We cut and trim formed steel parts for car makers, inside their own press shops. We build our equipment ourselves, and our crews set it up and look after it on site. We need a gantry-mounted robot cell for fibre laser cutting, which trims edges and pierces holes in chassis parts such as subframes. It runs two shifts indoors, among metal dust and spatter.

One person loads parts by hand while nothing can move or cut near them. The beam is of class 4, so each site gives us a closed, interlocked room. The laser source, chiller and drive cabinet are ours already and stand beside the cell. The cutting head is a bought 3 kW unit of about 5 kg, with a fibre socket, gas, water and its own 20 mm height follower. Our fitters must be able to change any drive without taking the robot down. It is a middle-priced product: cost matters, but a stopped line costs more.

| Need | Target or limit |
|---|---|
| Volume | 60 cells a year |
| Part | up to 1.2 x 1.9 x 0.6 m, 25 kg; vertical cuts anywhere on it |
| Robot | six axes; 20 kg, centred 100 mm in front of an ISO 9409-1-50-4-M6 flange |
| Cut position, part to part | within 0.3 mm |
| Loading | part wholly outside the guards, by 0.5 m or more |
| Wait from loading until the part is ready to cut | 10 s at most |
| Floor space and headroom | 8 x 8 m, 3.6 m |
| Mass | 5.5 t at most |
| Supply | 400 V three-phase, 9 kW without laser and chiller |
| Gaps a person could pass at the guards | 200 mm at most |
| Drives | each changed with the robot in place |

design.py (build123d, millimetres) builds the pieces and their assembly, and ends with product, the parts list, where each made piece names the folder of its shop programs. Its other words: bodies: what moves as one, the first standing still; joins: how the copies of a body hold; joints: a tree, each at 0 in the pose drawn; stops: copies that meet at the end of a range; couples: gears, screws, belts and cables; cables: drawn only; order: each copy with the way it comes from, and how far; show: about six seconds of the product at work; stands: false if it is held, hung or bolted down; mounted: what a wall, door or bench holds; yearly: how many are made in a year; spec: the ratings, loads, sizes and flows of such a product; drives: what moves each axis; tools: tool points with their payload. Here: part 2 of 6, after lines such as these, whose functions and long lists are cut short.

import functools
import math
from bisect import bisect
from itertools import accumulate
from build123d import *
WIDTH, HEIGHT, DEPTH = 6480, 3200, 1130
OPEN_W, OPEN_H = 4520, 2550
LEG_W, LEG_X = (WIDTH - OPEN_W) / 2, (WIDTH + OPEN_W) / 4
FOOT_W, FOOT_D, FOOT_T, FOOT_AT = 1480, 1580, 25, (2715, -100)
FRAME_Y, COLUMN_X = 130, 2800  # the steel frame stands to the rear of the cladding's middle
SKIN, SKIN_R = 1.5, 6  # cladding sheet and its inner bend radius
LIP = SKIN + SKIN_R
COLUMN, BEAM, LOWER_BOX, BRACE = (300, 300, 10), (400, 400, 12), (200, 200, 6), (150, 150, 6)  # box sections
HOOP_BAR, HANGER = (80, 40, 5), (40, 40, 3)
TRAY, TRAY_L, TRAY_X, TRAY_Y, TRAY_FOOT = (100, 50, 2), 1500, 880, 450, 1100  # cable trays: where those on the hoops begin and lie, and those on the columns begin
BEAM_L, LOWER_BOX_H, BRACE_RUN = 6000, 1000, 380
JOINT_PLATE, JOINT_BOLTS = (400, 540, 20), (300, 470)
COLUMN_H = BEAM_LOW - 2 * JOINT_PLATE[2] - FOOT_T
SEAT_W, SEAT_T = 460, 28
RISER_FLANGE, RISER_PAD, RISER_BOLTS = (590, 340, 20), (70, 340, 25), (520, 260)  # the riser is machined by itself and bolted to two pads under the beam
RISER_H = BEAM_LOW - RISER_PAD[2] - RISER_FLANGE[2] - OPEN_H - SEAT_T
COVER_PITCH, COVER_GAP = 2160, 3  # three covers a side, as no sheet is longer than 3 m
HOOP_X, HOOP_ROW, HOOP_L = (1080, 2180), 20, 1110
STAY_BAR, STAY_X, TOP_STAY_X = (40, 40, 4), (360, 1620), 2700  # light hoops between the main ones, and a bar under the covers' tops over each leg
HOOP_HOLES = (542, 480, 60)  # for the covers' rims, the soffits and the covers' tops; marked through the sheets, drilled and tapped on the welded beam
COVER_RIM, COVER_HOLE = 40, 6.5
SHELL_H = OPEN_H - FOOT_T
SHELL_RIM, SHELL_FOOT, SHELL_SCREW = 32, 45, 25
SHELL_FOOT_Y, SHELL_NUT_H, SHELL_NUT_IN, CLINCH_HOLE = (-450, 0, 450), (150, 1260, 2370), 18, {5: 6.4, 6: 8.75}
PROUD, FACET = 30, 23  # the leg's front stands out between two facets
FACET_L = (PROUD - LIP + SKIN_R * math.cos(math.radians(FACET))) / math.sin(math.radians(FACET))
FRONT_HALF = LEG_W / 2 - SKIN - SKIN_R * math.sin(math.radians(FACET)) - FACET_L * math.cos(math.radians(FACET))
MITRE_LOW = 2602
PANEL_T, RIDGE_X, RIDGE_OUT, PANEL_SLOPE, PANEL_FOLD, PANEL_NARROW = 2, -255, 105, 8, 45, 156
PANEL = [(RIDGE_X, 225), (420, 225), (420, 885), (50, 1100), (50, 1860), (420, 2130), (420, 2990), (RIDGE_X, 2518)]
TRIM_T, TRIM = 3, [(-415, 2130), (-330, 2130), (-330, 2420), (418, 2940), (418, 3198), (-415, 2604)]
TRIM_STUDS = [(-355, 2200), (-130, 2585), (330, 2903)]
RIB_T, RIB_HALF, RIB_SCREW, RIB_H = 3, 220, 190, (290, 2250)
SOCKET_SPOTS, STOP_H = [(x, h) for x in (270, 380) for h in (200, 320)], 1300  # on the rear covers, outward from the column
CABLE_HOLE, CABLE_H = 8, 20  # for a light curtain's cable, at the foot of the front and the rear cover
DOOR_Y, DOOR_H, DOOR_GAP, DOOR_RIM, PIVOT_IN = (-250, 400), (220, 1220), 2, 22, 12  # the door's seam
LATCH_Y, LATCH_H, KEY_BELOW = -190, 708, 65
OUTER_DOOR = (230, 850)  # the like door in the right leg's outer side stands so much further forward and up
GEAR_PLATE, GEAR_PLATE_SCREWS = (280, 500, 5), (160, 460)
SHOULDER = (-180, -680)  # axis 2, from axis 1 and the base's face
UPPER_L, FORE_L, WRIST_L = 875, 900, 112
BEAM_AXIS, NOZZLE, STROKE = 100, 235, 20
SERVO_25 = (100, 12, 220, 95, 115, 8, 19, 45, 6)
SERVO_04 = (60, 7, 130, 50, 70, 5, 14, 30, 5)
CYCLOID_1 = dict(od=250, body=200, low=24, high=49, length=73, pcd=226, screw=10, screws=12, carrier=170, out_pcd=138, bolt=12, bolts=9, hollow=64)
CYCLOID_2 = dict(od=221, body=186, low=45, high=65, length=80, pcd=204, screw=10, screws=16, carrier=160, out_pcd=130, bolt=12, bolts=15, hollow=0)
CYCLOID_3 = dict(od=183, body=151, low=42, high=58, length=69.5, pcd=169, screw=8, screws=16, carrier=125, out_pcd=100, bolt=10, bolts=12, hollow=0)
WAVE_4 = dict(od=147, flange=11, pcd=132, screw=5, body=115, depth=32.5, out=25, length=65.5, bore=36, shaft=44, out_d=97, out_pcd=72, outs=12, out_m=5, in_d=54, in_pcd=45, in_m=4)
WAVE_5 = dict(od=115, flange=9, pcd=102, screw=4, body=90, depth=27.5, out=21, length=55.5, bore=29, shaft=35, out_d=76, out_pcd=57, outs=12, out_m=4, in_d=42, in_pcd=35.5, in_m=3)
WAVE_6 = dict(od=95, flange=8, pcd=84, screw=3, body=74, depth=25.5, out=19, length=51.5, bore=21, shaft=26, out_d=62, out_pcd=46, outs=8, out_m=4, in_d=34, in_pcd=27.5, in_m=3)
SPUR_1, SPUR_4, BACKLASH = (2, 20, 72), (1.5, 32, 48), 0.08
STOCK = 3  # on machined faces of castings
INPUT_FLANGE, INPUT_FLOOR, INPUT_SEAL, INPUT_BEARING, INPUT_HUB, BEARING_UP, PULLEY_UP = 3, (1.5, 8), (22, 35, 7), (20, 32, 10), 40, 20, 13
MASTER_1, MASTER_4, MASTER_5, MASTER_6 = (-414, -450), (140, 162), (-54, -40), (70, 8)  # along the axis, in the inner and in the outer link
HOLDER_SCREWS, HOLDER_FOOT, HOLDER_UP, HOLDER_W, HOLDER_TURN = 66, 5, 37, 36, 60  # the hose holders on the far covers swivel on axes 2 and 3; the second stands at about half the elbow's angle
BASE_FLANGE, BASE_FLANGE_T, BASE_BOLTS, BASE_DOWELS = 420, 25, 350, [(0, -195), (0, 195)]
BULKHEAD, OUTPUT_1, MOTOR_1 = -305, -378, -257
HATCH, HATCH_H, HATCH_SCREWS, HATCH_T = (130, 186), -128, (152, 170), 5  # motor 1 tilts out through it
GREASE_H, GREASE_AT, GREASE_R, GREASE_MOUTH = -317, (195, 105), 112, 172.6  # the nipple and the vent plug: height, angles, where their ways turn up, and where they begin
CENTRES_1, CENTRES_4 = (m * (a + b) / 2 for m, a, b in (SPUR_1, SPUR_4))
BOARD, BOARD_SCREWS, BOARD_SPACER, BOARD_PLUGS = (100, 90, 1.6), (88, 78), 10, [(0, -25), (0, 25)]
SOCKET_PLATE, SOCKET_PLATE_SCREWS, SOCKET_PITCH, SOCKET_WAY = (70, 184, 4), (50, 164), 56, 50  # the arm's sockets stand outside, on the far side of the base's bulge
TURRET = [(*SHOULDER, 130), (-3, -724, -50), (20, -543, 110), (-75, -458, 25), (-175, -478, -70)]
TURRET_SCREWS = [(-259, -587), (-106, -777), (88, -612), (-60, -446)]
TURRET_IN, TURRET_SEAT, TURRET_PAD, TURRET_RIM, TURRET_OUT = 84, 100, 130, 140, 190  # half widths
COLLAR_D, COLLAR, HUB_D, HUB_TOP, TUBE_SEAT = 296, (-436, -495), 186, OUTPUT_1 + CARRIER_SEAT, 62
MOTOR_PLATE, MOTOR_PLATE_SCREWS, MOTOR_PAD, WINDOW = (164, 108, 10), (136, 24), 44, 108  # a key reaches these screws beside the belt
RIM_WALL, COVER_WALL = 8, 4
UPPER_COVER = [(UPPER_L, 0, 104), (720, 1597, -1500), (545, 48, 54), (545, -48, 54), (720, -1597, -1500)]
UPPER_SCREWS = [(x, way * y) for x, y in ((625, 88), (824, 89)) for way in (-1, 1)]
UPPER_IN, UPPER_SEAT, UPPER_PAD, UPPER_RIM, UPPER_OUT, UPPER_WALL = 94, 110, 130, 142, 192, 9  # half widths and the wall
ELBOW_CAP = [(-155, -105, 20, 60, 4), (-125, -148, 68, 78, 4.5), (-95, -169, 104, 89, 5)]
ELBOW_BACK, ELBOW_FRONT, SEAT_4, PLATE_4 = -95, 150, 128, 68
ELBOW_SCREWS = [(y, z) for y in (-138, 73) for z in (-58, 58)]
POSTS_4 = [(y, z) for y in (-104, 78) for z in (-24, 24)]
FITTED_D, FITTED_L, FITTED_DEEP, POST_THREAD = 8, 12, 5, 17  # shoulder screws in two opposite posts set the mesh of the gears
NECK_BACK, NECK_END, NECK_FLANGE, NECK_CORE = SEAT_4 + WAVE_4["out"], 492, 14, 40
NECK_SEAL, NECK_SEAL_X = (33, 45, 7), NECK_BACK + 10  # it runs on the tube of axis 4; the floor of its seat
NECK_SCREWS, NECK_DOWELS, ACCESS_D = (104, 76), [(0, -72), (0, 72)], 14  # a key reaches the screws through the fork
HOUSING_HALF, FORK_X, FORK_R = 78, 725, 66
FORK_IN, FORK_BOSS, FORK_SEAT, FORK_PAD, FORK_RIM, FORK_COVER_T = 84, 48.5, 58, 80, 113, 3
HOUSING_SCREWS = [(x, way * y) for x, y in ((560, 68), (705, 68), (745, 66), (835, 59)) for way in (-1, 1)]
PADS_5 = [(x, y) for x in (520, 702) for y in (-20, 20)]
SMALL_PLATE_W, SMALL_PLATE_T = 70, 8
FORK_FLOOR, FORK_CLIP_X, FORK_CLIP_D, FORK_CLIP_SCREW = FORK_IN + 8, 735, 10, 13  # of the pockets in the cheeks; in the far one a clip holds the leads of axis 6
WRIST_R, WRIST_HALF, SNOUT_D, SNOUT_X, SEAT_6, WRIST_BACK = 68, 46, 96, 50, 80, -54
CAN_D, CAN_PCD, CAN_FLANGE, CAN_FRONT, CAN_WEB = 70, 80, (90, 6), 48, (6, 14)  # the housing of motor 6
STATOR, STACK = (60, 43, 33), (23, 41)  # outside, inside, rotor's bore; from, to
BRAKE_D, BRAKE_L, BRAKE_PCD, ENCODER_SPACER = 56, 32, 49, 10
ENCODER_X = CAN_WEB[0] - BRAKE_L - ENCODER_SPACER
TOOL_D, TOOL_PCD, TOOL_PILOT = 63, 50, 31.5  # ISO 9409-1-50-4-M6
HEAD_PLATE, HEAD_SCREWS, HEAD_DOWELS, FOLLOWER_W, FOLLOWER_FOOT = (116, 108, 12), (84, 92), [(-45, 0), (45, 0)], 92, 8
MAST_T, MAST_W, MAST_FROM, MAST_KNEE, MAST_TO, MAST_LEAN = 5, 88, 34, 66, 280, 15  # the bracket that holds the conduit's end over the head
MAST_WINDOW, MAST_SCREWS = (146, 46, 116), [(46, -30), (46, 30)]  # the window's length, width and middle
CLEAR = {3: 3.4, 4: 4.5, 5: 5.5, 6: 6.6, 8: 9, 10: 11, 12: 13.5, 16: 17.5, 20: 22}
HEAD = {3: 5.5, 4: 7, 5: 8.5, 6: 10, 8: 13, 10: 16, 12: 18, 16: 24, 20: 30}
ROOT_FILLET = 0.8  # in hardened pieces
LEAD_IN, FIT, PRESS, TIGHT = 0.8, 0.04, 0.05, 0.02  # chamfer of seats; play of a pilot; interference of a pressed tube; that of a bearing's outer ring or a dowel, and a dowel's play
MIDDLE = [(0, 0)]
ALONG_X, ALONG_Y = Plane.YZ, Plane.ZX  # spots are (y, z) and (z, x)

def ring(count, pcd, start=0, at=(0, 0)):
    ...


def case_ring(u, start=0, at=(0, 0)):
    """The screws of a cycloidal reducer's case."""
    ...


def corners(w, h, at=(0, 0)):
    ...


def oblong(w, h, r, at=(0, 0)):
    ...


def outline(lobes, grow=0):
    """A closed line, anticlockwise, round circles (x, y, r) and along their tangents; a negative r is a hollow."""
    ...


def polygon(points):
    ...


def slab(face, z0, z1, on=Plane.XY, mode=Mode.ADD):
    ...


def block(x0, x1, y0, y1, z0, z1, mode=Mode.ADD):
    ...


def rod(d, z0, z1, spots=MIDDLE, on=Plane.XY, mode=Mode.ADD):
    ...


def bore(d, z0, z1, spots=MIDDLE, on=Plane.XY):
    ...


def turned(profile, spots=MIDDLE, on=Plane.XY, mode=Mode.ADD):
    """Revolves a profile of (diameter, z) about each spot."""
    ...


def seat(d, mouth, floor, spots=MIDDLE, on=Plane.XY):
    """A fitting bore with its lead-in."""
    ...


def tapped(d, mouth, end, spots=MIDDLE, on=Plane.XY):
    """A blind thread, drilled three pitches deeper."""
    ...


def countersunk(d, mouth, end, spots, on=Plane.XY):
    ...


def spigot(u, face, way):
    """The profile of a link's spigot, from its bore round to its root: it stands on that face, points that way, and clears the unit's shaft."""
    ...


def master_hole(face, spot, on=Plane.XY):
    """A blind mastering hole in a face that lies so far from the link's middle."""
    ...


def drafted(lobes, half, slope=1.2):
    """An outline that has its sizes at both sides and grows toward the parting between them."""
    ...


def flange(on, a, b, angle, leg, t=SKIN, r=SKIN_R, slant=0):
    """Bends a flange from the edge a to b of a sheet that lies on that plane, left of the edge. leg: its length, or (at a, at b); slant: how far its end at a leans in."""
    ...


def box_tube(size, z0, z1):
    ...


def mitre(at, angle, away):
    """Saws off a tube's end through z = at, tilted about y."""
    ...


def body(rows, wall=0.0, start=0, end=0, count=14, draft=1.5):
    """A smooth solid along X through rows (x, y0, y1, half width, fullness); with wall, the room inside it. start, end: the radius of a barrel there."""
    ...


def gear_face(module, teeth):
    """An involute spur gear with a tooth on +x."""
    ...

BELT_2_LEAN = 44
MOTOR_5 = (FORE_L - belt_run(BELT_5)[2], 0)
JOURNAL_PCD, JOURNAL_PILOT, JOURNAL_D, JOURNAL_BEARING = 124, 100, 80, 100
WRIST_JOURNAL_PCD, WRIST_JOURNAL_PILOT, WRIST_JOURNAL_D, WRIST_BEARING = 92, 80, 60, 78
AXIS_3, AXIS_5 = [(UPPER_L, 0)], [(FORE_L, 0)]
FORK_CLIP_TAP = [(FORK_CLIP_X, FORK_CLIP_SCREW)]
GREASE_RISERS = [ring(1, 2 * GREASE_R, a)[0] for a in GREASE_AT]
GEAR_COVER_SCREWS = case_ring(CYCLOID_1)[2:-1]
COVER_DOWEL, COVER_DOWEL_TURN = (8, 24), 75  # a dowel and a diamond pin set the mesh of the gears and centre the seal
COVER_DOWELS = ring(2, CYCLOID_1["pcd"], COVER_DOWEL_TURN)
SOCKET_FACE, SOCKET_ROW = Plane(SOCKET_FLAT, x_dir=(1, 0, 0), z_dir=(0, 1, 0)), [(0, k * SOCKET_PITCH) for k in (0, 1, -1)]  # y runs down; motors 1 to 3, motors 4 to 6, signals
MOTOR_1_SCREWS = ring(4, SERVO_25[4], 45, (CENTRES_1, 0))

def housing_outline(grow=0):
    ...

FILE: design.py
@functools.cache
def wrist_housing_casting():
    rim, floor = FORK_RIM + STOCK, FORK_FLOOR
    with BuildPart() as room:
        with BuildSketch() as pocket:
            add(outline(housing_outline(), -7))
            add(polygon(corners(40, 200, (NECK_END - 4, 0))), mode=Mode.SUBTRACT)
        for way in (1, -1):
            slab(pocket.sketch.face(), way * floor, way * rim)
        slab(outline(oblong(FORK_X - NECK_END - 25, 2 * HOUSING_HALF - 16, 10, ((FORK_X + NECK_END + 7) / 2, 0))), -rim, rim)
        for x, y in HOUSING_SCREWS:
            for way in (1, -1):
                slab(outline([(x, y, 6), (x, math.copysign(90, y), 6)]), way * (floor - 2), way * rim, mode=Mode.SUBTRACT)
        for x in (PADS_5[0][0] - 5, PADS_5[-1][0] + 5):  # ledges of the motor plate
            slab(outline(oblong(30, 60, 6, (x, 0))), FORK_PAD - 18, FORK_PAD + STOCK, mode=Mode.SUBTRACT)
        for way in (1, -1):
            rod(WAVE_5["od"] - 4, way * (FORK_SEAT + STOCK), way * rim, AXIS_5)
        rod(WAVE_5["body"] - 2 * STOCK, 0, rim, AXIS_5)
        rod(WRIST_JOURNAL_PILOT - 2 * STOCK, 0, -rim, AXIS_5)
        slab(polygon(corners(400, 300, (FORK_X + 200, 0))) - Pos(FORE_L, 0) * Face(Wire.make_circle(FORK_R - 1)), -FORK_IN, FORK_IN)
        rod(2 * FORK_R + 20, -FORK_BOSS, FORK_BOSS, AXIS_5)
        rod(70, NECK_END - STOCK, NECK_END + 25, on=ALONG_X)  # way of the cables
    return drafted(housing_outline(), rim), room.part


def neck_screw_seats():
    return [outline(oblong(20, 34, 8.5, (NECK_END + 24, way * NECK_SCREWS[0] / 2))) for way in (1, -1)]


def housing_ledges():
    """Where the motor plate lies."""
    return [outline(oblong(26, 76, 6.5, (x + 1, 0))) for x, _ in PADS_5[::2]]


def make_wrist_housing():
    outer, room = wrist_housing_casting()
    with BuildPart() as housing:
        add(outer)
        add(room, mode=Mode.SUBTRACT)
        block(NECK_END, 1100, -200, 200, -FORK_RIM, FORK_RIM, Mode.INTERSECT)
        for way in (1, -1):
            tapped(4, way * FORK_RIM, way * (FORK_RIM - 11), HOUSING_SCREWS)
            for screw_seat in neck_screw_seats():
                slab(screw_seat, way * (NECK_SCREWS[1] / 2 - 9), way * FORK_RIM, mode=Mode.SUBTRACT)
        bore(WAVE_5["od"] + 2, FORK_SEAT, FORK_RIM, AXIS_5)
        seat(WAVE_5["body"], FORK_SEAT, 0, AXIS_5)
        bore(4, 0, FORK_SEAT, ring(12, WAVE_5["pcd"], 0, AXIS_5[0]))
        bore(WRIST_JOURNAL_PCD + 18, -FORK_SEAT, -FORK_SEAT - 10, AXIS_5)
        seat(WRIST_JOURNAL_PILOT, -FORK_SEAT, 0, AXIS_5)
        bore(5, 0, -FORK_SEAT, ring(6, WRIST_JOURNAL_PCD, 0, AXIS_5[0]))
        for ledge in housing_ledges():
            slab(ledge, FORK_PAD, FORK_PAD + 12, mode=Mode.SUBTRACT)
        bore(6, FORK_PAD, FORK_PAD - 20, PADS_5)
        bore(CLEAR[8], NECK_END, NECK_END + 20, corners(*NECK_SCREWS), ALONG_X)
        bore(6 + TIGHT, NECK_END, NECK_END + 10, NECK_DOWELS, ALONG_X)
        bore(ACCESS_D, FORK_X - 15, FORK_X, corners(*NECK_SCREWS), ALONG_X)
        bore(5, -FORK_FLOOR, -FORK_IN, FORK_CLIP_TAP)
        master_hole(FORK_R - 1, (MASTER_5[0], FORE_L), ALONG_Y)
    return housing.part


WRIST_FLOOR, WRIST_SEAT = 6.5, 27


def wrist_outline():
    """The barrel about axis 5, flat at the back, and its flanks toward the snout."""
    back, tip = Vector(WRIST_BACK, math.sqrt(WRIST_R ** 2 - WRIST_BACK ** 2)), Vector(SEAT_6, SNOUT_D / 2 + 0.5)
    front = tip.normalized().rotate(Axis.Z, math.degrees(math.acos(WRIST_R / tip.length))) * WRIST_R
    side = [Edge.make_three_point_arc(back, (0, WRIST_R), front), Edge.make_line(front, tip)]
    return Face(Wire([*side, *(e.mirror(Plane.XZ) for e in side), *(Edge.make_line(p, (p.X, -p.Y)) for p in (back, tip))]))


def make_wrist_body():
    with BuildPart() as wrist:
        slab(wrist_outline(), -WRIST_HALF, WRIST_HALF)
        block(SNOUT_X, SEAT_6, -100, 100, -100, 100, Mode.SUBTRACT)
        rod(SNOUT_D, SNOUT_X, SEAT_6, on=ALONG_X)
        block(-100, 100, -100, 100, -WRIST_HALF, WRIST_HALF, Mode.INTERSECT)
        turned(spigot(WAVE_5, WRIST_HALF, 1))
        seat(CAN_D, WRIST_BACK, SEAT_6, on=ALONG_X)
        seat(WAVE_6["body"], SEAT_6, SEAT_6 - WRIST_SEAT, on=ALONG_X)
        tapped(3, SEAT_6, SEAT_6 - 9, ring(12, WAVE_6["pcd"], 15), ALONG_X)
        tapped(4, WRIST_BACK, WRIST_BACK + 12, ring(4, CAN_PCD, 45), ALONG_X)
        seat(WRIST_BEARING - TIGHT, -WRIST_HALF, 10 - WRIST_HALF)
        bore(WRIST_BEARING - 8, -WRIST_HALF, WRIST_HALF - WRIST_FLOOR)
        bore(CLEAR[4], 0, WRIST_HALF, ring(WAVE_5["outs"], WAVE_5["out_pcd"]))
        bore(WAVE_5["shaft"] + 2, 0, WRIST_HALF)
        master_hole(WRIST_R, (MASTER_5[1], 0), ALONG_Y)
        master_hole(-SNOUT_D / 2, (0, MASTER_6[0]), ALONG_Y)
    return wrist.part


# ================================================================ arm: covers
def side_cover(lobes, screws, low, high, edge):
    """A dished cover with sunk screws; printed."""
    with BuildPart() as room:
        slab(outline(lobes, -COVER_WALL), low, high - COVER_WALL)
        fillet(room.faces().sort_by(Axis.Z)[-1].edges(), edge - COVER_WALL)
        rod(18, low, high, screws, mode=Mode.SUBTRACT)
    with BuildPart() as cover:
        slab(outline(lobes), low, high)
        fillet(cover.faces().sort_by(Axis.Z)[-1].edges(), edge)
        add(room.part, mode=Mode.SUBTRACT)
        bore(CLEAR[5], low, high, screws)
        bore(11, low + 10, high, screws)
    return cover.part


@functools.cache
def make_shoulder_cover_near():
    """x runs along the belt, from axis 2."""
    own = lambda x, y, *r: (*tuple(Vector(x - SHOULDER[0], y - SHOULDER[1]).rotate(Axis.Z, -BELT_2_LEAN))[:2], *r)
    return side_cover([own(*lobe) for lobe in TURRET], [own(*spot) for spot in TURRET_SCREWS], TURRET_RIM, TURRET_OUT, 14)


def make_shoulder_cover_far():
    plain = mirror(make_shoulder_cover_near(), Plane.XY)
    with BuildPart() as cover:
        add(plain)
        bore(CLEAR[5], -TURRET_OUT, -TURRET_RIM, ring(2, HOLDER_SCREWS, 90 - BELT_2_LEAN))
    return cover.part


def make_upper_arm_cover():
    return side_cover(UPPER_COVER, UPPER_SCREWS, UPPER_RIM, UPPER_OUT, 14)


def make_upper_arm_cover_far():
    plain = make_upper_arm_cover()
    with BuildPart() as cover:
        add(plain)
        bore(CLEAR[5], UPPER_RIM, UPPER_OUT, ring(2, HOLDER_SCREWS, 90 + HOLDER_TURN, AXIS_3[0]))
    return cover.part


def make_elbow_cap():
    with BuildPart() as room:
        add(body(ELBOW_CAP, 3, count=6, draft=0))
        block(-200, ELBOW_CAP[0][0] + 3, -200, 200, -200, 200, Mode.SUBTRACT)
        for y, z in ELBOW_SCREWS:
            slab(outline([(y, z, 9), (y + math.copysign(25, y), z + math.copysign(25, z), 9)]), -200, 0, ALONG_X, Mode.SUBTRACT)
    with BuildPart() as cap:
        add(body(ELBOW_CAP, count=6, draft=0))
        add(room.part, mode=Mode.SUBTRACT)
        bore(CLEAR[5], -200, ELBOW_BACK, ELBOW_SCREWS, ALONG_X)
        bore(11, -200, ELBOW_BACK - 6, ELBOW_SCREWS, ALONG_X)
    return cap.part


COVER_SEAM = 0.6
WRIST_COVER_SCREWS, FORK_COVER_SCREWS = HOUSING_SCREWS[:4], HOUSING_SCREWS[4:]


def housing_cover(x0, x1, screws):
    """The side of the wrist housing is closed by two plates, with a sealed seam where the fork begins."""
    slab(outline([(x + STOCK * (x < FORK_X - 100), y, r) for x, y, r in housing_outline()]), FORK_RIM, FORK_RIM + FORK_COVER_T)
    block(x0, x1, -100, 100, 0, 200, Mode.INTERSECT)
    countersunk(4, FORK_RIM + FORK_COVER_T, FORK_RIM, screws)


def make_wrist_cover():
    with BuildPart() as cover:
        housing_cover(0, FORK_X - COVER_SEAM, WRIST_COVER_SCREWS)
    return cover.part


def make_fork_cover():
    with BuildPart() as cover:
        housing_cover(FORK_X, FORE_L + 100, FORK_COVER_SCREWS)
    return cover.part


def make_socket_plate():
    w, length, t = SOCKET_PLATE
    with BuildPart() as plate:
        slab(outline(oblong(w, length, 7)), 0, t)
        bore(32.3, 0, t, SOCKET_ROW)
        countersunk(4, t, 0, corners(*SOCKET_PLATE_SCREWS))
    return plate.part


def make_base_hatch():
    with BuildPart() as hatch:
        slab(outline(oblong(HATCH_SCREWS[0] + 22, HATCH[1] + 20, 12)), 0, HATCH_T)
        bore(CLEAR[5], 0, HATCH_T, corners(*HATCH_SCREWS))
        bore(3, 0, HATCH_T, corners(*BOARD_SCREWS))
    return hatch.part


WRIST_CAP = [(0, 6), (56, 6), (56, 0), (CAN_FLANGE[0], 0), (CAN_FLANGE[0], 4), (72, 4), (62, 9), (0, 9)]


def make_wrist_cap():
    with BuildPart() as cap:
        turned(WRIST_CAP)
        bore(CLEAR[4], 0, 4, ring(4, CAN_PCD, 45))
    return cap.part


# ================================================================ arm: drive parts
GEAR_ROOM, PINION_ROOM, GEAR_COVER_FOOT, GEAR_COVER_SINK, GEAR_COVER_TAP = (154, 28), 52, 16, 22, 15
GREASE_GROOVES, GROOVE = [(ring(1, GEAR_ROOM[0] - 12, a)[0], riser) for a, riser in zip(GREASE_AT, GREASE_RISERS)], (10, 4)
MOTOR_SEAT, MOTOR_HOLE, TUBE_SEAL, TUBE_4_SEAT = 4, 84, (60, 80, 8), 34
CARRIER_ROOM = (CYCLOID_1["carrier"] + 6, 2)  # the reducer's carrier turns under it


def gear_cover_outlines():
    """Of its foot and of its crown."""
    pad = [(x, y, 14) for x, y in MOTOR_1_SCREWS]
    return [outline([(0, 0, r), pad[3], pad[0]]) for r in (CYCLOID_1["od"] / 2, GEAR_ROOM[0] / 2 + 9)]


def make_gear_cover():
    top, motor = MOTOR_1 - BULKHEAD, [(CENTRES_1, 0)]
    with BuildPart() as cover:
        for face, high in zip(gear_cover_outlines(), (GEAR_COVER_FOOT, top)):
            slab(face, 0, high)
        bore(GEAR_ROOM[0], 0, GEAR_ROOM[1])
        bore(CARRIER_ROOM[0], 0, CARRIER_ROOM[1])
        bore(COVER_DOWEL[0] + TIGHT, 0, GEAR_COVER_FOOT, COVER_DOWELS)
        bore(PINION_ROOM, 0, top, motor)
        for ends in GREASE_GROOVES:
            slab(outline([(*end, GROOVE[0] / 2) for end in ends]), 0, GROOVE[1], mode=Mode.SUBTRACT)
        seat(SERVO_25[3], top, top - MOTOR_SEAT, motor)
        tapped(8, top, top - GEAR_COVER_TAP, MOTOR_1_SCREWS)
        bore(CYCLOID_1["hollow"], 0, top)
        seat(TUBE_SEAL[1], top, top - TUBE_SEAL[2])
        bore(CLEAR[10], 0, top, GEAR_COVER_SCREWS)
        bore(GEAR_COVER_SINK, GEAR_COVER_FOOT, top, GEAR_COVER_SCREWS)
    return cover.part


def input_cover_profile(u):
    """The outside from the reducer's flange up to the hub's end, the bearing's seat from there down, and the inside from the flange up."""
    back, (low, high), (_, seal, seal_w), (_, bearing, bearing_w) = u["length"], INPUT_FLOOR, INPUT_SEAL, INPUT_BEARING
    dome, pilot, room, land = u["pcd"] - HEAD[u["screw"]] - 2, u["body"] + FIT, u["carrier"] + 6, bearing - 3
    top, step = BEARING_UP + bearing_w, PULLEY_UP - 1
    outside = [(u["od"], u["high"] - back), (u["od"], INPUT_FLANGE - 0.5), (u["od"] - 1, INPUT_FLANGE), (dome, INPUT_FLANGE), (dome, high - 1), (dome - 2, high), (INPUT_HUB + 8, high), (INPUT_HUB + 8, step),
               (INPUT_HUB, step), (INPUT_HUB, top - 0.5), (INPUT_HUB - 1, top)]
    bearing_seat = [(bearing + 2 * LEAD_IN, top), (bearing - TIGHT, top - LEAD_IN), (bearing - TIGHT, BEARING_UP), (land, BEARING_UP)]
    inside = [(pilot + 2 * LEAD_IN, u["high"] - back), (pilot, u["high"] - back + LEAD_IN), (pilot, -0.5), (room, -0.5), (room, low), (seal + 2 * LEAD_IN, low), (seal, low + LEAD_IN), (seal, low + seal_w), (land, low + seal_w)]
    return [[(d, back + z) for d, z in part] for part in (outside, bearing_seat, inside)]


def grease_ports(u):
    """The nipple's and the drain plug's place, away from the belt."""
    return [ring(1, u["carrier"] - 24, a)[0] for a in (150, 210)]


def input_cover(u):
    """It closes the reducer's grease room and carries its input shaft under the belt; the case screws hold it."""
    outside, bearing_seat, inside = input_cover_profile(u)
    with BuildPart() as cover:
        turned(outside + bearing_seat + inside[::-1])
        bore(CLEAR[u["screw"]], u["high"], u["length"] + INPUT_FLANGE, case_ring(u))
        bore(10, u["length"], u["length"] + INPUT_FLOOR[1], grease_ports(u))
    return cover.part


def make_axis_2_input_cover():
    return input_cover(CYCLOID_2)


def make_axis_3_input_cover():
    return input_cover(CYCLOID_3)


def pinion(spur, servo, width, hub_d, hub_l):
    """Its hub lies toward the motor, from z = 0."""
    shaft, key = servo[6], servo[8]
    with BuildPart() as gear:
        slab(gear_face(spur[0], spur[1]), hub_l, hub_l + width)
        turned([(0, 0), (hub_d - 1, 0), (hub_d, 0.5), (hub_d, hub_l), (0, hub_l)])
        seat(shaft, 0, hub_l + width)
        block(0, shaft / 2 + key / 2 - 0.2, -key / 2, key / 2, 0, hub_l + width, Mode.SUBTRACT)
        bore(5, 0, hub_d, [(hub_l / 2, 0)], ALONG_Y)
    return gear.part


PINION_1, PINION_4 = (22, 34, 12), (12, 30, 9)  # width, hub and its length


def make_axis_1_pinion():
    return pinion(SPUR_1, SERVO_25, *PINION_1)


def make_axis_4_pinion():
    return pinion(SPUR_4, SERVO_04, *PINION_4)


WHEEL_1, WHEEL_4 = (20, 66, 100, 86, 6, 11), (13, 36, WAVE_4["in_d"], WAVE_4["in_pcd"], 4, 6)  # width, bore, pilot, bolt circle, screw, web


def gear_wheel(spur, width, hole, pilot, pcd, screw, web):
    """It sits on the reducer's input with the floor of its pilot, at z = 0."""
    with BuildPart() as gear:
        slab(gear_face(spur[0], spur[2]), -2, width - 2)
        seat(pilot, -2, 0)
        bore(hole, 0, width)
        bore(pcd + HEAD[screw] + 3, web, width)
        fillet(gear.edges(Select.LAST).filter_by(GeomType.CIRCLE).filter_by_position(Axis.Z, web, web).sort_by(SortBy.RADIUS)[-1], ROOT_FILLET)
        bore(CLEAR[screw], 0, web, ring(6, pcd))
    return gear.part


def make_axis_1_wheel():
    return gear_wheel(SPUR_1, *WHEEL_1)


def make_axis_4_wheel():
    return gear_wheel(SPUR_4, *WHEEL_4)


TUBE_1 = [(52, 2), (56, 0), (TUBE_SEAT - 1, 0), (TUBE_SEAT + PRESS, 2), (TUBE_SEAT + PRESS, 21), (60, 22), (60, 146), (58, 150), (55, 150), (52, 148)]
TUBE_4 = [(29, 1), (31, 0), (37, 0), (37, 3), (TUBE_4_SEAT + PRESS, 3), (TUBE_4_SEAT + PRESS, 11), (NECK_SEAL[0], 13), (NECK_SEAL[0], 109.5), (31, 112), (30, 112), (29, 111.5)]
JOURNAL = [(62, 6), (66, 10), (JOURNAL_PCD + 16, 10), (JOURNAL_PCD + 18, 9), (JOURNAL_PCD + 18, 0), (JOURNAL_PILOT - 2 * FIT, 0), (JOURNAL_PILOT - 2 * FIT, -14), (JOURNAL_PILOT - 2, -15),
           (JOURNAL_D, -15), (JOURNAL_D, -42), (JOURNAL_D - 2, -45), (66, -45), (62, -41)]
WRIST_JOURNAL = [(44, 3), (48, 6), (WRIST_JOURNAL_PCD + 12, 6), (WRIST_JOURNAL_PCD + 14, 5), (WRIST_JOURNAL_PCD + 14, 0), (WRIST_JOURNAL_PILOT - FIT, 0), (WRIST_JOURNAL_PILOT - FIT, -8),
                 (WRIST_JOURNAL_PILOT - 2, -9), (WRIST_JOURNAL_D + 5, -9), (WRIST_JOURNAL_D + 5, -11.5), (WRIST_JOURNAL_D, -11.5), (WRIST_JOURNAL_D, -21), (WRIST_JOURNAL_D - 2, -22), (48, -22), (44, -19)]


def make_axis_1_tube():
    with BuildPart() as tube:
        turned(TUBE_1)
    return tube.part


def make_axis_4_tube():
    with BuildPart() as tube:
        turned(TUBE_4)
    return tube.part


def make_journal():
    with BuildPart() as journal:
        turned(JOURNAL)
        bore(CLEAR[6], 0, 10, ring(6, JOURNAL_PCD))
    return journal.part


def make_wrist_journal():
    with BuildPart() as journal:
        turned(WRIST_JOURNAL)
        bore(CLEAR[5], 0, 6, ring(6, WRIST_JOURNAL_PCD))
    return journal.part


def slots(spots, screw, t, along):
    """Slots that let a motor plate slide 3 mm each way to tighten its belt."""
    for x, y in spots:
        slab(outline([(x + way * along[0], y + way * along[1], CLEAR[screw] / 2) for way in (-3, 3)]), 0, t, mode=Mode.SUBTRACT)


def make_motor_plate():
    w, h, t = MOTOR_PLATE
    with BuildPart() as plate:
        slab(outline(oblong(w, h, 36)), 0, t)
        seat(SERVO_25[3], 0, MOTOR_SEAT)
        bore(MOTOR_HOLE, 0, t)
        bore(8, 0, t, ring(4, SERVO_25[4], 45))
        slots(corners(*MOTOR_PLATE_SCREWS), 8, t, (0, 1))
    return plate.part


PLATE_4_SCREWS = [(y + CENTRES_4, z) for y, z in POSTS_4]
PLATE_4_FITTED, PLATE_4_PLAIN = PLATE_4_SCREWS[::3], PLATE_4_SCREWS[1:3]
# The gears of axis 4 run in fluid grease, in a case between the motor's plate and the reducer's back. An O-ring seals it there, and a lip seal in the neck closes the gap round the tube.
AXIS_4, CASE_W, CASE_EAR, CASE_THREAD, CASE_GAP = [(CENTRES_4, 0)], 88, 8, 10, 0.3
CASE_L = SEAT_4 - WAVE_4["depth"] - PLATE_4 - CASE_GAP
WHEEL_4_ROOM, PINION_4_ROOM, CASE_RING, RING_SINK = 78, (56, 23.5), (80, 2.5), 1.6
CASE_SCREWS = [(x, way * (CASE_W / 2 - CASE_EAR)) for x, way in ((0, -1), (CENTRES_4 + 36, -1), (CENTRES_4 + 36, 1), (0, 1))]
GREASE_4, VENT_4 = (CENTRES_4 + 32, 0), (CENTRES_4, 32)  # the tube from the elbow's nipple fills it, while the vent plug is out
PLATE_5_SCREWS = [(x - MOTOR_5[0], y) for x, y in PADS_5]


def small_plate(screws, w=SMALL_PLATE_W):
    x0, x1 = min(screws)[0] - 10, max(screws)[0] + 10
    slab(outline(oblong(x1 - x0, w, 8, ((x0 + x1) / 2, 0))), 0, SMALL_PLATE_T)
    seat(SERVO_04[3], 0, SMALL_PLATE_T)
    bore(5, 0, SMALL_PLATE_T, ring(4, SERVO_04[4], 45))


def make_axis_4_plate():
    with BuildPart() as plate:
        small_plate(PLATE_4_SCREWS, CASE_W)
        seat(TUBE_4_SEAT, 0, SMALL_PLATE_T, AXIS_4)
        bore(CLEAR[6], 0, SMALL_PLATE_T, PLATE_4_PLAIN)
        bore(FITTED_D + TIGHT, 0, SMALL_PLATE_T, PLATE_4_FITTED)
        bore(CLEAR[4], 0, SMALL_PLATE_T, CASE_SCREWS)
        bore(6, 0, SMALL_PLATE_T, [GREASE_4, VENT_4])
    return plate.part


def gear_case_outline():
    return outline([*((x, y, CASE_EAR) for x, y in CASE_SCREWS), (0, 0, PINION_4_ROOM[0] / 2 + 6)])


def make_axis_4_gear_case():
    """It lies on the plate with z = 0, about the motor's shaft."""
    with BuildPart() as case:
        slab(gear_case_outline(), 0, CASE_L)
        bore(WHEEL_4_ROOM, 0, CASE_L, AXIS_4)
        bore(PINION_4_ROOM[0], 0, PINION_4_ROOM[1])
        bore(CASE_RING[0] + 2 * CASE_RING[1], CASE_L - RING_SINK, CASE_L, AXIS_4)
        tapped(4, 0, CASE_THREAD, CASE_SCREWS)
    return case.part


def make_axis_5_plate():
    with BuildPart() as plate:
        small_plate(PLATE_5_SCREWS)
        slots(PLATE_5_SCREWS, 6, SMALL_PLATE_T, (1, 0))
    return plate.part


CAN_BACK = WRIST_BACK - CAN_FLANGE[1]
CAN = [(13, CAN_WEB[0]), (60, CAN_WEB[0]), (60, CAN_BACK + 1), (62, CAN_BACK), (CAN_FLANGE[0], CAN_BACK), (CAN_FLANGE[0], WRIST_BACK), (CAN_D - FIT, WRIST_BACK), (CAN_D - FIT, CAN_FRONT - 1), (CAN_D - 2, CAN_FRONT),
       (STATOR[0] + 1.6, CAN_FRONT), (STATOR[0] + 0.05, CAN_FRONT - 1), (STATOR[0] + 0.05, STACK[0]), (STATOR[0] - 1, STACK[0]), (STATOR[0] - 1, CAN_WEB[1]), (17, CAN_WEB[1]), (16 - TIGHT / 2, CAN_WEB[1] - 0.5), (16 - TIGHT / 2, CAN_WEB[1] - 6), (13, CAN_WEB[1] - 6)]
CAN_WAY = (-36, 15, 10, 28.5)  # a slot for the leads: from, to, width, and its floor from the axis
CAN_EARTH, CAN_EARTH_DEEP = [(sum(CAN_WEB) / 2, 0)], 7  # the earth screw stands on the slot's floor, which is left bare
# The leads of axis 6 leave by a guide that stands on the motor's housing and turns in the journal. They are clamped in its end and by a clip in the fork, and twist between the two.
GUIDE_D, GUIDE_END, GUIDE_WAY, GUIDE_WALL, LEAD_CLAMP = 40, 68, 12, 2, (20, 10)
GUIDE_SCREWS, GUIDE_SEAT, GUIDE_SPOT = [(sum(CAN_WEB) / 2, way * 11) for way in (-1, 1)], 38, (6, 31.5)  # their heads' seats and the housing's spot faces, from axis 6
LEADS_6 = [(6, (4, 0)), (2.5, (-4, 3.5)), (4, (-4, -3))]  # motor, earth, encoder and brake: diameter, and place in the clamp


def make_axis_6_housing():
    with BuildPart() as can:
        turned(CAN)
        bore(CLEAR[4], CAN_BACK, WRIST_BACK, ring(4, CAN_PCD, 45))
        bore(3, CAN_WEB[0], CAN_WEB[1], ring(3, BRAKE_PCD, 90))
        slab(outline([(z, 0, CAN_WAY[2] / 2) for z in CAN_WAY[:2]]), -CAN_D, -CAN_WAY[3], ALONG_Y, Mode.SUBTRACT)
        tapped(4, -CAN_WAY[3], CAN_EARTH_DEEP - CAN_WAY[3], CAN_EARTH, ALONG_Y)
        bore(GUIDE_SPOT[0], -CAN_D, -GUIDE_SPOT[1], GUIDE_SCREWS, ALONG_Y)
        tapped(3, -GUIDE_SPOT[1], CAN_EARTH_DEEP - GUIDE_SPOT[1], GUIDE_SCREWS, ALONG_Y)
    return can.part

def make_lead_guide():
    """z runs out along axis 5, and x along axis 6."""
    (d, deep), r = LEAD_CLAMP, GUIDE_WAY / 2
    floor = GUIDE_END - deep
    with BuildPart() as guide:
        rod(GUIDE_D, CAN_D / 2 - 4, GUIDE_END)
        bore(CAN_D, -GUIDE_D, GUIDE_D, on=ALONG_X)  # its saddle
        slab(outline([(GUIDE_WALL + r - GUIDE_D / 2, 0, r), (GUIDE_D, 0, r)]), 0, floor - 2, mode=Mode.SUBTRACT)
        bore(d - 2, floor - 2, floor)
        seat(d, GUIDE_END, floor)
        bore(CLEAR[3], 0, GUIDE_SEAT, GUIDE_SCREWS)
        bore(HEAD[3] + 0.9, GUIDE_SEAT, GUIDE_END, GUIDE_SCREWS)
    return guide.part


INPUT_6 = SEAT_6 + WAVE_6["out"] + 1 - WAVE_6["length"]
MAGNET_X = ENCODER_X + 4.7
ROTOR_SHAFT = [(0, INPUT_6), (WAVE_6["in_d"], INPUT_6), (WAVE_6["in_d"], INPUT_6 + 1.5), (WAVE_6["in_d"] + 1, INPUT_6 + 2), (39, INPUT_6 + 2), (39, STACK[1]), (STATOR[2] - 0.03, STACK[1]), (STATOR[2] - 0.03, STACK[0]),
               (STATOR[2] - 1, STACK[0] - 0.5), (10, STACK[0] - 0.5), (10, CAN_WEB[1] - 0.5), (8, CAN_WEB[1] - 0.5), (8, MAGNET_X + 0.5), (7, MAGNET_X), (0, MAGNET_X)]
ROTOR_FLAT = (3.2, CAN_WEB[0] - 1)  # drives the brake's hub: from the axis, and where it ends


def make_axis_6_shaft():
    with BuildPart() as shaft:
        turned(ROTOR_SHAFT)
        bore(CLEAR[3], STACK[0] - 1, INPUT_6, ring(6, WAVE_6["in_pcd"]))
        block(ROTOR_FLAT[0], 10, -10, 10, MAGNET_X, ROTOR_FLAT[1], Mode.SUBTRACT)
    return shaft.part


TOOL_T = WRIST_L - SEAT_6 - WAVE_6["out"]
TOOL_FLANGE = [(0, 2), (WAVE_6["shaft"] + 2, 2), *spigot(WAVE_6, 0, -1)[1:], (TOOL_D, 0), (TOOL_D, TOOL_T - 0.8), (TOOL_D - 1.6, TOOL_T), (TOOL_PILOT + 1.6, TOOL_T), (TOOL_PILOT, TOOL_T - 0.8),
               (TOOL_PILOT, TOOL_T - 6), (0, TOOL_T - 6)]
TOOL_SCREWS, TOOL_SINK, TOOL_DOWEL = ring(WAVE_6["outs"], WAVE_6["out_pcd"], 22.5), 7, [(TOOL_PCD / 2, 0)]


def make_tool_flange():
    with BuildPart() as tool:
        turned(TOOL_FLANGE)
        bore(CLEAR[4], 0, TOOL_T, TOOL_SCREWS)
        bore(8, TOOL_SINK, TOOL_T, TOOL_SCREWS)
        bore(6, 0, TOOL_T, ring(4, TOOL_PCD, 45))
        bore(6 - TIGHT, 0, TOOL_T, TOOL_DOWEL)
        master_hole(-TOOL_D / 2, (0, MASTER_6[1]), ALONG_X)
    return tool.part


HEAD_PILOT, HEAD_SINK = 4, 5.5


def head_plate_outline():
    return outline(oblong(*HEAD_PLATE[:2], 10))


def make_head_plate():
    t = HEAD_PLATE[2]
    with BuildPart() as plate:
        slab(head_plate_outline(), 0, t)
        turned([(0, 0), (TOOL_PILOT - FIT, 0), (TOOL_PILOT - FIT, LEAD_IN - HEAD_PILOT), (TOOL_PILOT - FIT - 2 * LEAD_IN, -HEAD_PILOT), (0, -HEAD_PILOT)])
        bore(CLEAR[6], 0, t, ring(4, TOOL_PCD, 45))
        bore(6, 0, t, corners(*HEAD_SCREWS))
        bore(6 - TIGHT, 0, t, HEAD_DOWELS)
        bore(11, HEAD_SINK, t, ring(4, TOOL_PCD, 45))
        bore(6 + TIGHT, 0, t, TOOL_DOWEL)
        bore(6, 0, t, MAST_SCREWS)
    return plate.part


MAST_FACE = Plane(Pos(MAST_KNEE, 0, 2 * MAST_T) * Rot(0, -MAST_LEAN, 0) * Pos(0, 0, -2 * MAST_T))


def make_conduit_bracket():
    """Its foot lies on the back of the head's plate. It leans away from the wrist, round the follower's motor, and its end takes the conduit's gland on the beam's axis."""
    t, y, lean = MAST_T, MAST_W / 2, math.radians(MAST_LEAN)
    length = (MAST_TO - 2 * t - MAST_KNEE) / math.cos(lean)
    with BuildPart() as bracket:
        slab(polygon(corners(length, MAST_W, (length / 2, 0))) - outline(oblong(*MAST_WINDOW[:2], 8, (MAST_WINDOW[2], 0))), 0, t, MAST_FACE)
        flange(MAST_FACE, (0, y), (0, -y), MAST_LEAN, MAST_KNEE - MAST_FROM, t, t)
        flange(MAST_FACE, (length, -y), (length, y), 90 - MAST_LEAN, BEAM_AXIS + 32 - t - length * math.sin(lean), t, t)
        bore(CLEAR[6], 0, t, MAST_SCREWS)
        bore(FIBRE_HOLE, MAST_TO - t, MAST_TO, [(0, BEAM_AXIS + t)], ALONG_X)
    return bracket.part


CELL_AT, CELL_PEGS = (-4, 0), [(-27.25, 6), (19.25, -6)]  # the holder of the back-up cell


def make_battery_board():
    with BuildPart() as board:
        slab(outline(oblong(BOARD[0], BOARD[1], 3)), 0, BOARD[2])
        bore(3.2, 0, BOARD[2], corners(*BOARD_SCREWS))
        bore(2.65, 0, BOARD[2], CELL_PEGS)
    return board.part


ENCODER_D, BRAKE_PLUG = 57, (14, 0)


def make_encoder_board():
    with BuildPart() as board:
        rod(ENCODER_D, 0, BOARD[2])
        bore(3.2, 0, BOARD[2], ring(3, BRAKE_PCD, 90))
    return board.part


# ================================================================ portal frame
def sawn(size, length):
    with BuildPart() as tube:
        box_tube(size, 0, length)
    return tube.part


FOOT_ANCHORS = [(LEG_X - FOOT_AT[0] + x, y - FOOT_AT[1]) for x in (-360, 360) for y in (-470, -160, 160, 470)]  # M20, under the cladding
FOOT_SCREWS = [(LEG_X - FOOT_AT[0] + way * (LEG_W / 2 - SHELL_SCREW), y - FOOT_AT[1]) for way in (-1, 1) for y in SHELL_FOOT_Y]


def make_foot_plate():
    with BuildPart() as foot:
        slab(outline(oblong(FOOT_W, FOOT_D, 8)), 0, FOOT_T)
        bore(26, 0, FOOT_T, FOOT_ANCHORS)
        bore(6, 0, FOOT_T, FOOT_SCREWS)
    return foot.part


COLUMN_TAPS = corners(*GEAR_PLATE_SCREWS, (0, LATCH_H - FOOT_T))


def make_column():
    with BuildPart() as column:
        box_tube(COLUMN, 0, COLUMN_H)
        bore(6, COLUMN[0] / 2 - 20, COLUMN[0] / 2, COLUMN_TAPS, ALONG_X)
    return column.part


def make_lower_box():
    return sawn(LOWER_BOX, LOWER_BOX_H)


def make_lower_box_lid():
    with BuildPart() as lid:
        slab(outline(oblong(LOWER_BOX[0] - 6, LOWER_BOX[1] - 6, 10)), 0, LOWER_BOX[2])
        bore(12, 0, LOWER_BOX[2])  # vent
    return lid.part


def make_joint_plate():
    w, d, t = JOINT_PLATE
    with BuildPart() as plate:
        slab(outline(oblong(w, d, 12)), 0, t)
        bore(CLEAR[20], 0, t, corners(*JOINT_BOLTS))
        bore(60, 0, t)
    return plate.part


def make_beam():
    return sawn(BEAM, BEAM_L)


BRACE_L = BRACE_RUN * math.sqrt(2)


def make_knee_brace():
    with BuildPart() as brace:
        box_tube(BRACE, -100, BRACE_L + 100)
        mitre(0, 45, -1)
        mitre(BRACE_L, -45, 1)
    return brace.part


def make_riser():
    return sawn(COLUMN, RISER_H)


RISER_RIB, RISER_RIB_T = [(0, 0), (72, 0), (90, RISER_H), (0, RISER_H)], 12


def make_riser_rib():
    with BuildPart() as rib:
        slab(polygon(RISER_RIB), 0, RISER_RIB_T)
    return rib.part


def make_riser_flange():
    w, d, t = RISER_FLANGE
    with BuildPart() as plate:
        slab(outline(oblong(w, d, 12)), 0, t)
        bore(260, 0, t)
        bore(CLEAR[16], 0, t, corners(*RISER_BOLTS))
    return plate.part


PAD_BOLTS = [(0, way * RISER_BOLTS[1] / 2) for way in (-1, 1)]


def make_riser_pad():
    """Shims between it and the riser level the arm; they aren't drawn"""
    w, length, t = RISER_PAD
    with BuildPart() as pad:
        block(-w / 2, w / 2, -length / 2, length / 2, 0, t)
        bore(16, 0, t, PAD_BOLTS)
    return pad.part


def make_arm_seat():
    with BuildPart() as plate:
        slab(outline(oblong(SEAT_W, SEAT_W, 20)), 0, SEAT_T)
        bore(270, 0, SEAT_T)
        bore(16, 0, SEAT_T, corners(BASE_BOLTS, BASE_BOLTS))
        bore(12 - TIGHT, 0, SEAT_T, BASE_DOWELS)
    return plate.part


HOOP_TAPS = [(x, way * y) for x in (-HOOP_ROW, HOOP_ROW) for y in HOOP_HOLES for way in (-1, 1)]
HANGER_L = HEIGHT - OPEN_H - 2 * (SKIN + HOOP_BAR[1])


def make_hoop_bar():
    with BuildPart() as bar:
        box_tube(HOOP_BAR, -HOOP_L / 2, HOOP_L / 2)
        bore(5, HOOP_BAR[1] / 2 - 7, HOOP_BAR[1] / 2, [(z, x) for x, z in HOOP_TAPS], ALONG_Y)
    return bar.part


STAY_TAPS = [(way * y, 0) for y in HOOP_HOLES for way in (-1, 1)]


def make_stay_bar():
    with BuildPart() as bar:
        box_tube(STAY_BAR, -HOOP_L / 2, HOOP_L / 2)
        bore(5, STAY_BAR[1] / 2 - 7, STAY_BAR[1] / 2, STAY_TAPS, ALONG_Y)
    return bar.part


def make_hoop_hanger():
    return sawn(HANGER, HANGER_L)


def make_cable_tray():
    """Its floor lies on z = 0, with pairs of slots for the ties."""
    w, h, t = TRAY
    x = w / 2 - t - SKIN_R
    with BuildPart() as tray:
        slab(polygon([(-x, 0), (x, 0), (x, TRAY_L), (-x, TRAY_L)]), 0, t)
        flange(Plane.XY, (x, 0), (x, TRAY_L), 90, h - t - SKIN_R, t)
        flange(Plane.XY, (-x, TRAY_L), (-x, 0), 90, h - t - SKIN_R, t)
        for y in range(100, TRAY_L, 260):
            for across in (-24, 24):
                slab(outline([(across, y - 4, 3), (across, y + 4, 3)]), 0, t, mode=Mode.SUBTRACT)
    return tray.part


# ================================================================ cladding
COVER_L = COVER_PITCH - COVER_GAP
# The rows of screws, from the portal's middle: in the middle covers, in the end covers, in their tops alone, and in the side soffits
MIDDLE_ROWS, END_ROWS = (STAY_X[0], HOOP_X[0] - HOOP_ROW), (HOOP_X[0] + HOOP_ROW, STAY_X[1], HOOP_X[1] - HOOP_ROW)
TOP_ROWS, SOFFIT_ROWS = (TOP_STAY_X, WIDTH / 2 - SHELL_NUT_IN), (*END_ROWS[:2], HOOP_X[1] + HOOP_ROW)
SCREW_LINES = [way * y for y in HOOP_HOLES[1:] for way in (-1, 1)]


def beam_cover(rows, top_rows=()):
    """The face lies on z = 0 and y is up; a rim runs under the beam, and half of the top over it."""
    x, high = COVER_L / 2, HEIGHT - OPEN_H
    with BuildPart() as cover:
        slab(polygon([(-x, LIP), (x, LIP), (x, high - LIP), (-x, high - LIP)]), 0, SKIN)
        flange(Plane.XY, (-x, LIP), (x, LIP), 90, COVER_RIM - LIP)
        flange(Plane.XY, (x, high - LIP), (-x, high - LIP), 90, DEPTH / 2 - 1 - LIP)
        bore(COVER_HOLE, -1, 5, [(DEPTH / 2 - HOOP_HOLES[0], at) for at in rows], ALONG_Y)
        bore(COVER_HOLE, high - 5, high + 1, [(DEPTH / 2 - y, at) for at in (*rows, *top_rows) for y in HOOP_HOLES[1:]], ALONG_Y)
    return cover.part


def make_beam_cover():
    return beam_cover([way * x for x in MIDDLE_ROWS for way in (-1, 1)])


def make_end_cover_left():
    """Left and right as seen from outside."""
    return beam_cover(*([x - COVER_PITCH for x in rows] for rows in (END_ROWS, TOP_ROWS)))


def make_end_cover_right():
    return beam_cover(*([COVER_PITCH - x for x in rows] for rows in (END_ROWS, TOP_ROWS)))


SOFFIT_D = DEPTH - 2 * COVER_RIM - 2
FIBRE_WAY, FIBRE_HOLE = (-290, 430), 40.3  # beside a stay
LEAD_WAY, LEAD_HOLE, LEAD_PITCH, LEADS = (60, 443), 80, 20, (16, 16, 12)  # the arm's three leads come down behind its seat; with the split grommet out, their plugs pass
LEAD_ROW = [(-y / SOCKET_PITCH * LEAD_PITCH, 0) for _, y in SOCKET_ROW]


def make_middle_soffit():
    with BuildPart() as soffit:
        slab(polygon(corners(COVER_L, SOFFIT_D)), 0, SKIN)
        slab(outline(oblong(SEAT_W + 6, SEAT_W + 6, 23, (0, FRAME_Y))), 0, SKIN, mode=Mode.SUBTRACT)
        bore(COVER_HOLE, 0, SKIN, [(way * x, y) for x in MIDDLE_ROWS for way in (-1, 1) for y in SCREW_LINES])
        bore(FIBRE_HOLE, 0, SKIN, [FIBRE_WAY])
        bore(LEAD_HOLE, 0, SKIN, [LEAD_WAY])
    return soffit.part


def make_side_soffit():
    """x is measured from the portal's middle."""
    x0, x1 = HOOP_X[0] + 1, OPEN_W / 2
    with BuildPart() as soffit:
        slab(polygon(corners(x1 - x0, SOFFIT_D, ((x0 + x1) / 2, 0))), 0, SKIN)
        bore(COVER_HOLE, 0, SKIN, [(x, y) for x in SOFFIT_ROWS for y in SCREW_LINES])
    return soffit.part


def leg_side(rear):
    """The outer face lies on z = 0 and y is up; rims turn inward at the foot, the top and the rear, which lies toward +x or -x."""
    front, back, y0, y1, relief = -rear * DEPTH / 2, rear * (DEPTH / 2 - LIP), LIP, SHELL_H - LIP, 4
    x0, x1 = sorted((front, back))
    slab(polygon([(x0, y0), (x1, y0), (x1, y1), (x0, y1)]), 0, SKIN)
    flange(Plane.XY, *[(back, y0 + relief), (back, y1 - relief)][::rear], 90, SHELL_RIM - LIP)
    flange(Plane.XY, (x0 + relief, y0), (x1 - relief, y0), 90, SHELL_FOOT - LIP)
    flange(Plane.XY, (x1 - relief, y1), (x0 + relief, y1), 90, SHELL_RIM - LIP)
    bore(9, -1, 5, [(SHELL_SCREW, at) for at in SHELL_FOOT_Y], ALONG_Y)
    bore(7, SHELL_H - 5, SHELL_H + 1, [(SHELL_NUT_IN, at) for at in SHELL_FOOT_Y], ALONG_Y)
    bore(CLINCH_HOLE[6], back, back + rear * 10, [(h, SHELL_NUT_IN) for h in SHELL_NUT_H], ALONG_X)


def make_leg_side():
    with BuildPart() as side:
        leg_side(1)
    return side.part


DOOR_X, DOOR_UP = [-y for y in DOOR_Y[::-1]], [h - FOOT_T for h in DOOR_H]  # in the side's own coordinates
PIVOT = (DOOR_X[0] + DOOR_GAP + PIVOT_IN, PIVOT_IN)
LATCH = (-LATCH_Y, LATCH_H - FOOT_T)


def door_side(forward, higher):
    with BuildPart() as side:
        leg_side(-1)
        block(*(x + forward for x in DOOR_X), *(h + higher for h in DOOR_UP), 0, SKIN, Mode.SUBTRACT)
    return side.part


def make_inner_door_side():
    return door_side(0, 0)


def make_outer_door_side():
    return door_side(*OUTER_DOOR)


def make_service_door():
    (x0, x1), (y0, y1) = ((a + k, b - k) for (a, b), k in ((DOOR_X, DOOR_GAP), (DOOR_UP, DOOR_GAP + 2 * SKIN)))
    with BuildPart() as door:
        slab(polygon([(x0, y0), (x1, y0), (x1, y1), (x0, y1)]), 0, SKIN)
        flange(Plane.XY, (x0, y0), (x1 - 16, y0), 90, DOOR_RIM, r=SKIN)
        flange(Plane.XY, (x1 - 16, y1), (x0, y1), 90, DOOR_RIM, r=SKIN)
        bore(8.3, DOOR_UP[0], DOOR_UP[1], [PIVOT[::-1]], ALONG_Y)
        bore(22.3, 0, SKIN, [LATCH])
    return door.part


BRACKET_T, BRACKET_STOP = 10, (-38, 2 * SKIN + DOOR_RIM + HEAD[6] / 2 - PIVOT_IN)  # the shut door's rim meets the head of a screw there


def make_door_bracket():
    with BuildPart() as bracket:
        slab(polygon([(-50, SKIN - PIVOT_IN), (20, SKIN - PIVOT_IN), (12, 12), (-26, 28), (-50, 28)]), 0, BRACKET_T)
        bore(6, 0, BRACKET_T, [*MIDDLE, BRACKET_STOP])
    return bracket.part


DOOR_STOP = (30, 3, DOOR_H[1] - DOOR_H[0])


def make_door_stop():
    with BuildPart() as strip:
        slab(polygon(corners(*DOOR_STOP[:2])), 0, DOOR_STOP[2])
    return strip.part


FRONT_SCREWS = [(way * RIB_SCREW, h) for way in (-1, 1) for h in RIB_H] + [(way * TRIM_STUDS[0][0], TRIM_STUDS[0][1]) for way in (-1, 1)]


def make_leg_front():
    """The inner face lies on z = 0; y is the height over the floor."""
    x = FRONT_HALF
    with BuildPart() as front:
        slab(polygon([(-x, FOOT_T), (x, FOOT_T), (x, OPEN_H), (-x, OPEN_H)]), 0, SKIN)
        flange(Plane.XY, (x, FOOT_T), (x, OPEN_H), -FACET, FACET_L)
        flange(Plane.XY, (-x, OPEN_H), (-x, FOOT_T), -FACET, FACET_L)
        bore(7, 0, SKIN, FRONT_SCREWS)
        bore(CABLE_HOLE, 0, SKIN, [(0, FOOT_T + CABLE_H)])
    return front.part


@functools.cache
def make_leg_head_right():
    """The mitred top of the leg's front; a piece of its own, as no sheet is longer than 3 m."""
    x = FRONT_HALF
    a, b = Vector(x, HEIGHT - 10), Vector(-x, MITRE_LOW - 10)
    way = (b - a).normalized()
    with BuildPart() as head:
        slab(polygon([(-x, OPEN_H), (x, OPEN_H), (a.X, a.Y), (b.X, b.Y)]), 0, SKIN)
        flange(Plane.XY, (x, OPEN_H), (a.X, a.Y), -FACET, FACET_L)
        flange(Plane.XY, tuple(a + way * 20)[:2], tuple(b - way * 8)[:2], -90, PROUD - LIP - 1)
        bore(7, 0, SKIN, TRIM_STUDS[1:])
    return head.part


def make_leg_head_left():
    return mirror(make_leg_head_right(), Plane.YZ)


def make_beam_end():
    """The outer face lies on z = 0 and y is up; one rim stands on the leg's side, and the other carries the covers' tops."""
    x, rim, high = DEPTH / 2, DEPTH / 2 - COVER_RIM - 5, HEIGHT - OPEN_H - SKIN
    with BuildPart() as end:
        slab(polygon([(-x, LIP), (x, LIP), (x, high - LIP), (-x, high - LIP)]), 0, SKIN)
        flange(Plane.XY, (-rim, LIP), (rim, LIP), 90, SHELL_RIM - LIP)
        flange(Plane.XY, (HOOP_L / 2, high - LIP), (-HOOP_L / 2, high - LIP), 90, SHELL_RIM - LIP)
        bore(CLINCH_HOLE[5], high - 5, high + 1, [(SHELL_NUT_IN, at) for at in SCREW_LINES], ALONG_Y)
        bore(CLINCH_HOLE[6], -1, 5, [(SHELL_NUT_IN, at) for at in SHELL_FOOT_Y], ALONG_Y)
    return end.part


def make_trim():
    with BuildPart() as trim:
        slab(polygon(TRIM), 0, TRIM_T)
        bore(6, 0, TRIM_T, TRIM_STUDS)
    return trim.part


PANEL_FACE = Plane((RIDGE_X, 0, RIDGE_OUT), x_dir=(math.cos(math.radians(PANEL_SLOPE)), 0, -math.sin(math.radians(PANEL_SLOPE))), z_dir=(math.sin(math.radians(PANEL_SLOPE)), 0, math.cos(math.radians(PANEL_SLOPE))))


def panel_height(x):
    """How far the inside of the wide facet stands off the inside of the leg's front."""
    return RIDGE_OUT - (x - RIDGE_X) * math.tan(math.radians(PANEL_SLOPE))


@functools.cache
def make_leg_panel_right():
    stretch = 1 / math.cos(math.radians(PANEL_SLOPE))
    points = [Vector((x - RIDGE_X) * stretch, y) for x, y in PANEL]
    flat = lambda p: (p.X, p.Y)
    with BuildPart() as panel:
        slab(polygon([flat(p) for p in points]), 0, PANEL_T, PANEL_FACE)
        flange(PANEL_FACE, flat(points[-1]), flat(points[0]), -PANEL_FOLD, PANEL_NARROW, PANEL_T, slant=88)
        for k, start, end in ((0, 14, 80), (2, 95, 60), (3, 12, 12), (4, 60, 95), (6, 100, 16)):  # returns close the bottom, the notch and the top
            way = (points[k + 1] - points[k]).normalized()
            a, b = points[k] + way * start, points[k + 1] - way * end
            flange(PANEL_FACE, flat(a), flat(b), -90, tuple(round(panel_height(RIDGE_X + p.X / stretch) - 11) for p in (a, b)), PANEL_T)
    return panel.part


def make_leg_panel_left():
    return mirror(make_leg_panel_right(), Plane.YZ)


RIB_FOOT, RIB_HOLES = 20, [(-RIB_SCREW, 0), (RIB_SCREW, 0)]
RIB_WEB = Plane((0, RIB_FOOT + RIB_T, 0), x_dir=(1, 0, 0), z_dir=(0, -1, 0))


def make_panel_rib():
    """Its foot lies on the leg's front, with the screws on y = 0."""
    low = SKIN + 2 * RIB_T
    with BuildPart() as rib:
        slab(polygon([(-RIB_HALF, low), (RIB_HALF, low), (RIB_HALF, panel_height(RIB_HALF)), (-RIB_HALF, panel_height(-RIB_HALF))]), 0, RIB_T, RIB_WEB)
        flange(RIB_WEB, (-RIB_HALF, low), (RIB_HALF, low), 90, RIB_FOOT + 10, RIB_T, RIB_T)
        bore(CLINCH_HOLE[6], 0, 10, RIB_HOLES)
    return rib.part


REAR_SCREWS = [(way * (LEG_W / 2 - SHELL_NUT_IN), h) for way in (-1, 1) for h in SHELL_NUT_H]


def make_leg_rear_cover():
    with BuildPart() as cover:
        slab(outline(oblong(LEG_W - 4, SHELL_H - 4, 3, (0, SHELL_H / 2))), 0, SKIN)
        bore(7, 0, SKIN, REAR_SCREWS)
        bore(CABLE_HOLE, 0, SKIN, [(0, CABLE_H)])
        bore(32.3, 0, SKIN, SOCKET_SPOTS)
        bore(22.3, 0, SKIN, [(0, STOP_H)])
    return cover.part


DIN_SCREWS = [(-100, 60), (100, 60)]


def make_gear_plate():
    w, h, t = GEAR_PLATE
    with BuildPart() as plate:
        slab(outline(oblong(w, h, 6)), 0, t)
        bore(CLEAR[6], 0, t, corners(*GEAR_PLATE_SCREWS))
        bore(4, 0, t, DIN_SCREWS)
    return plate.part
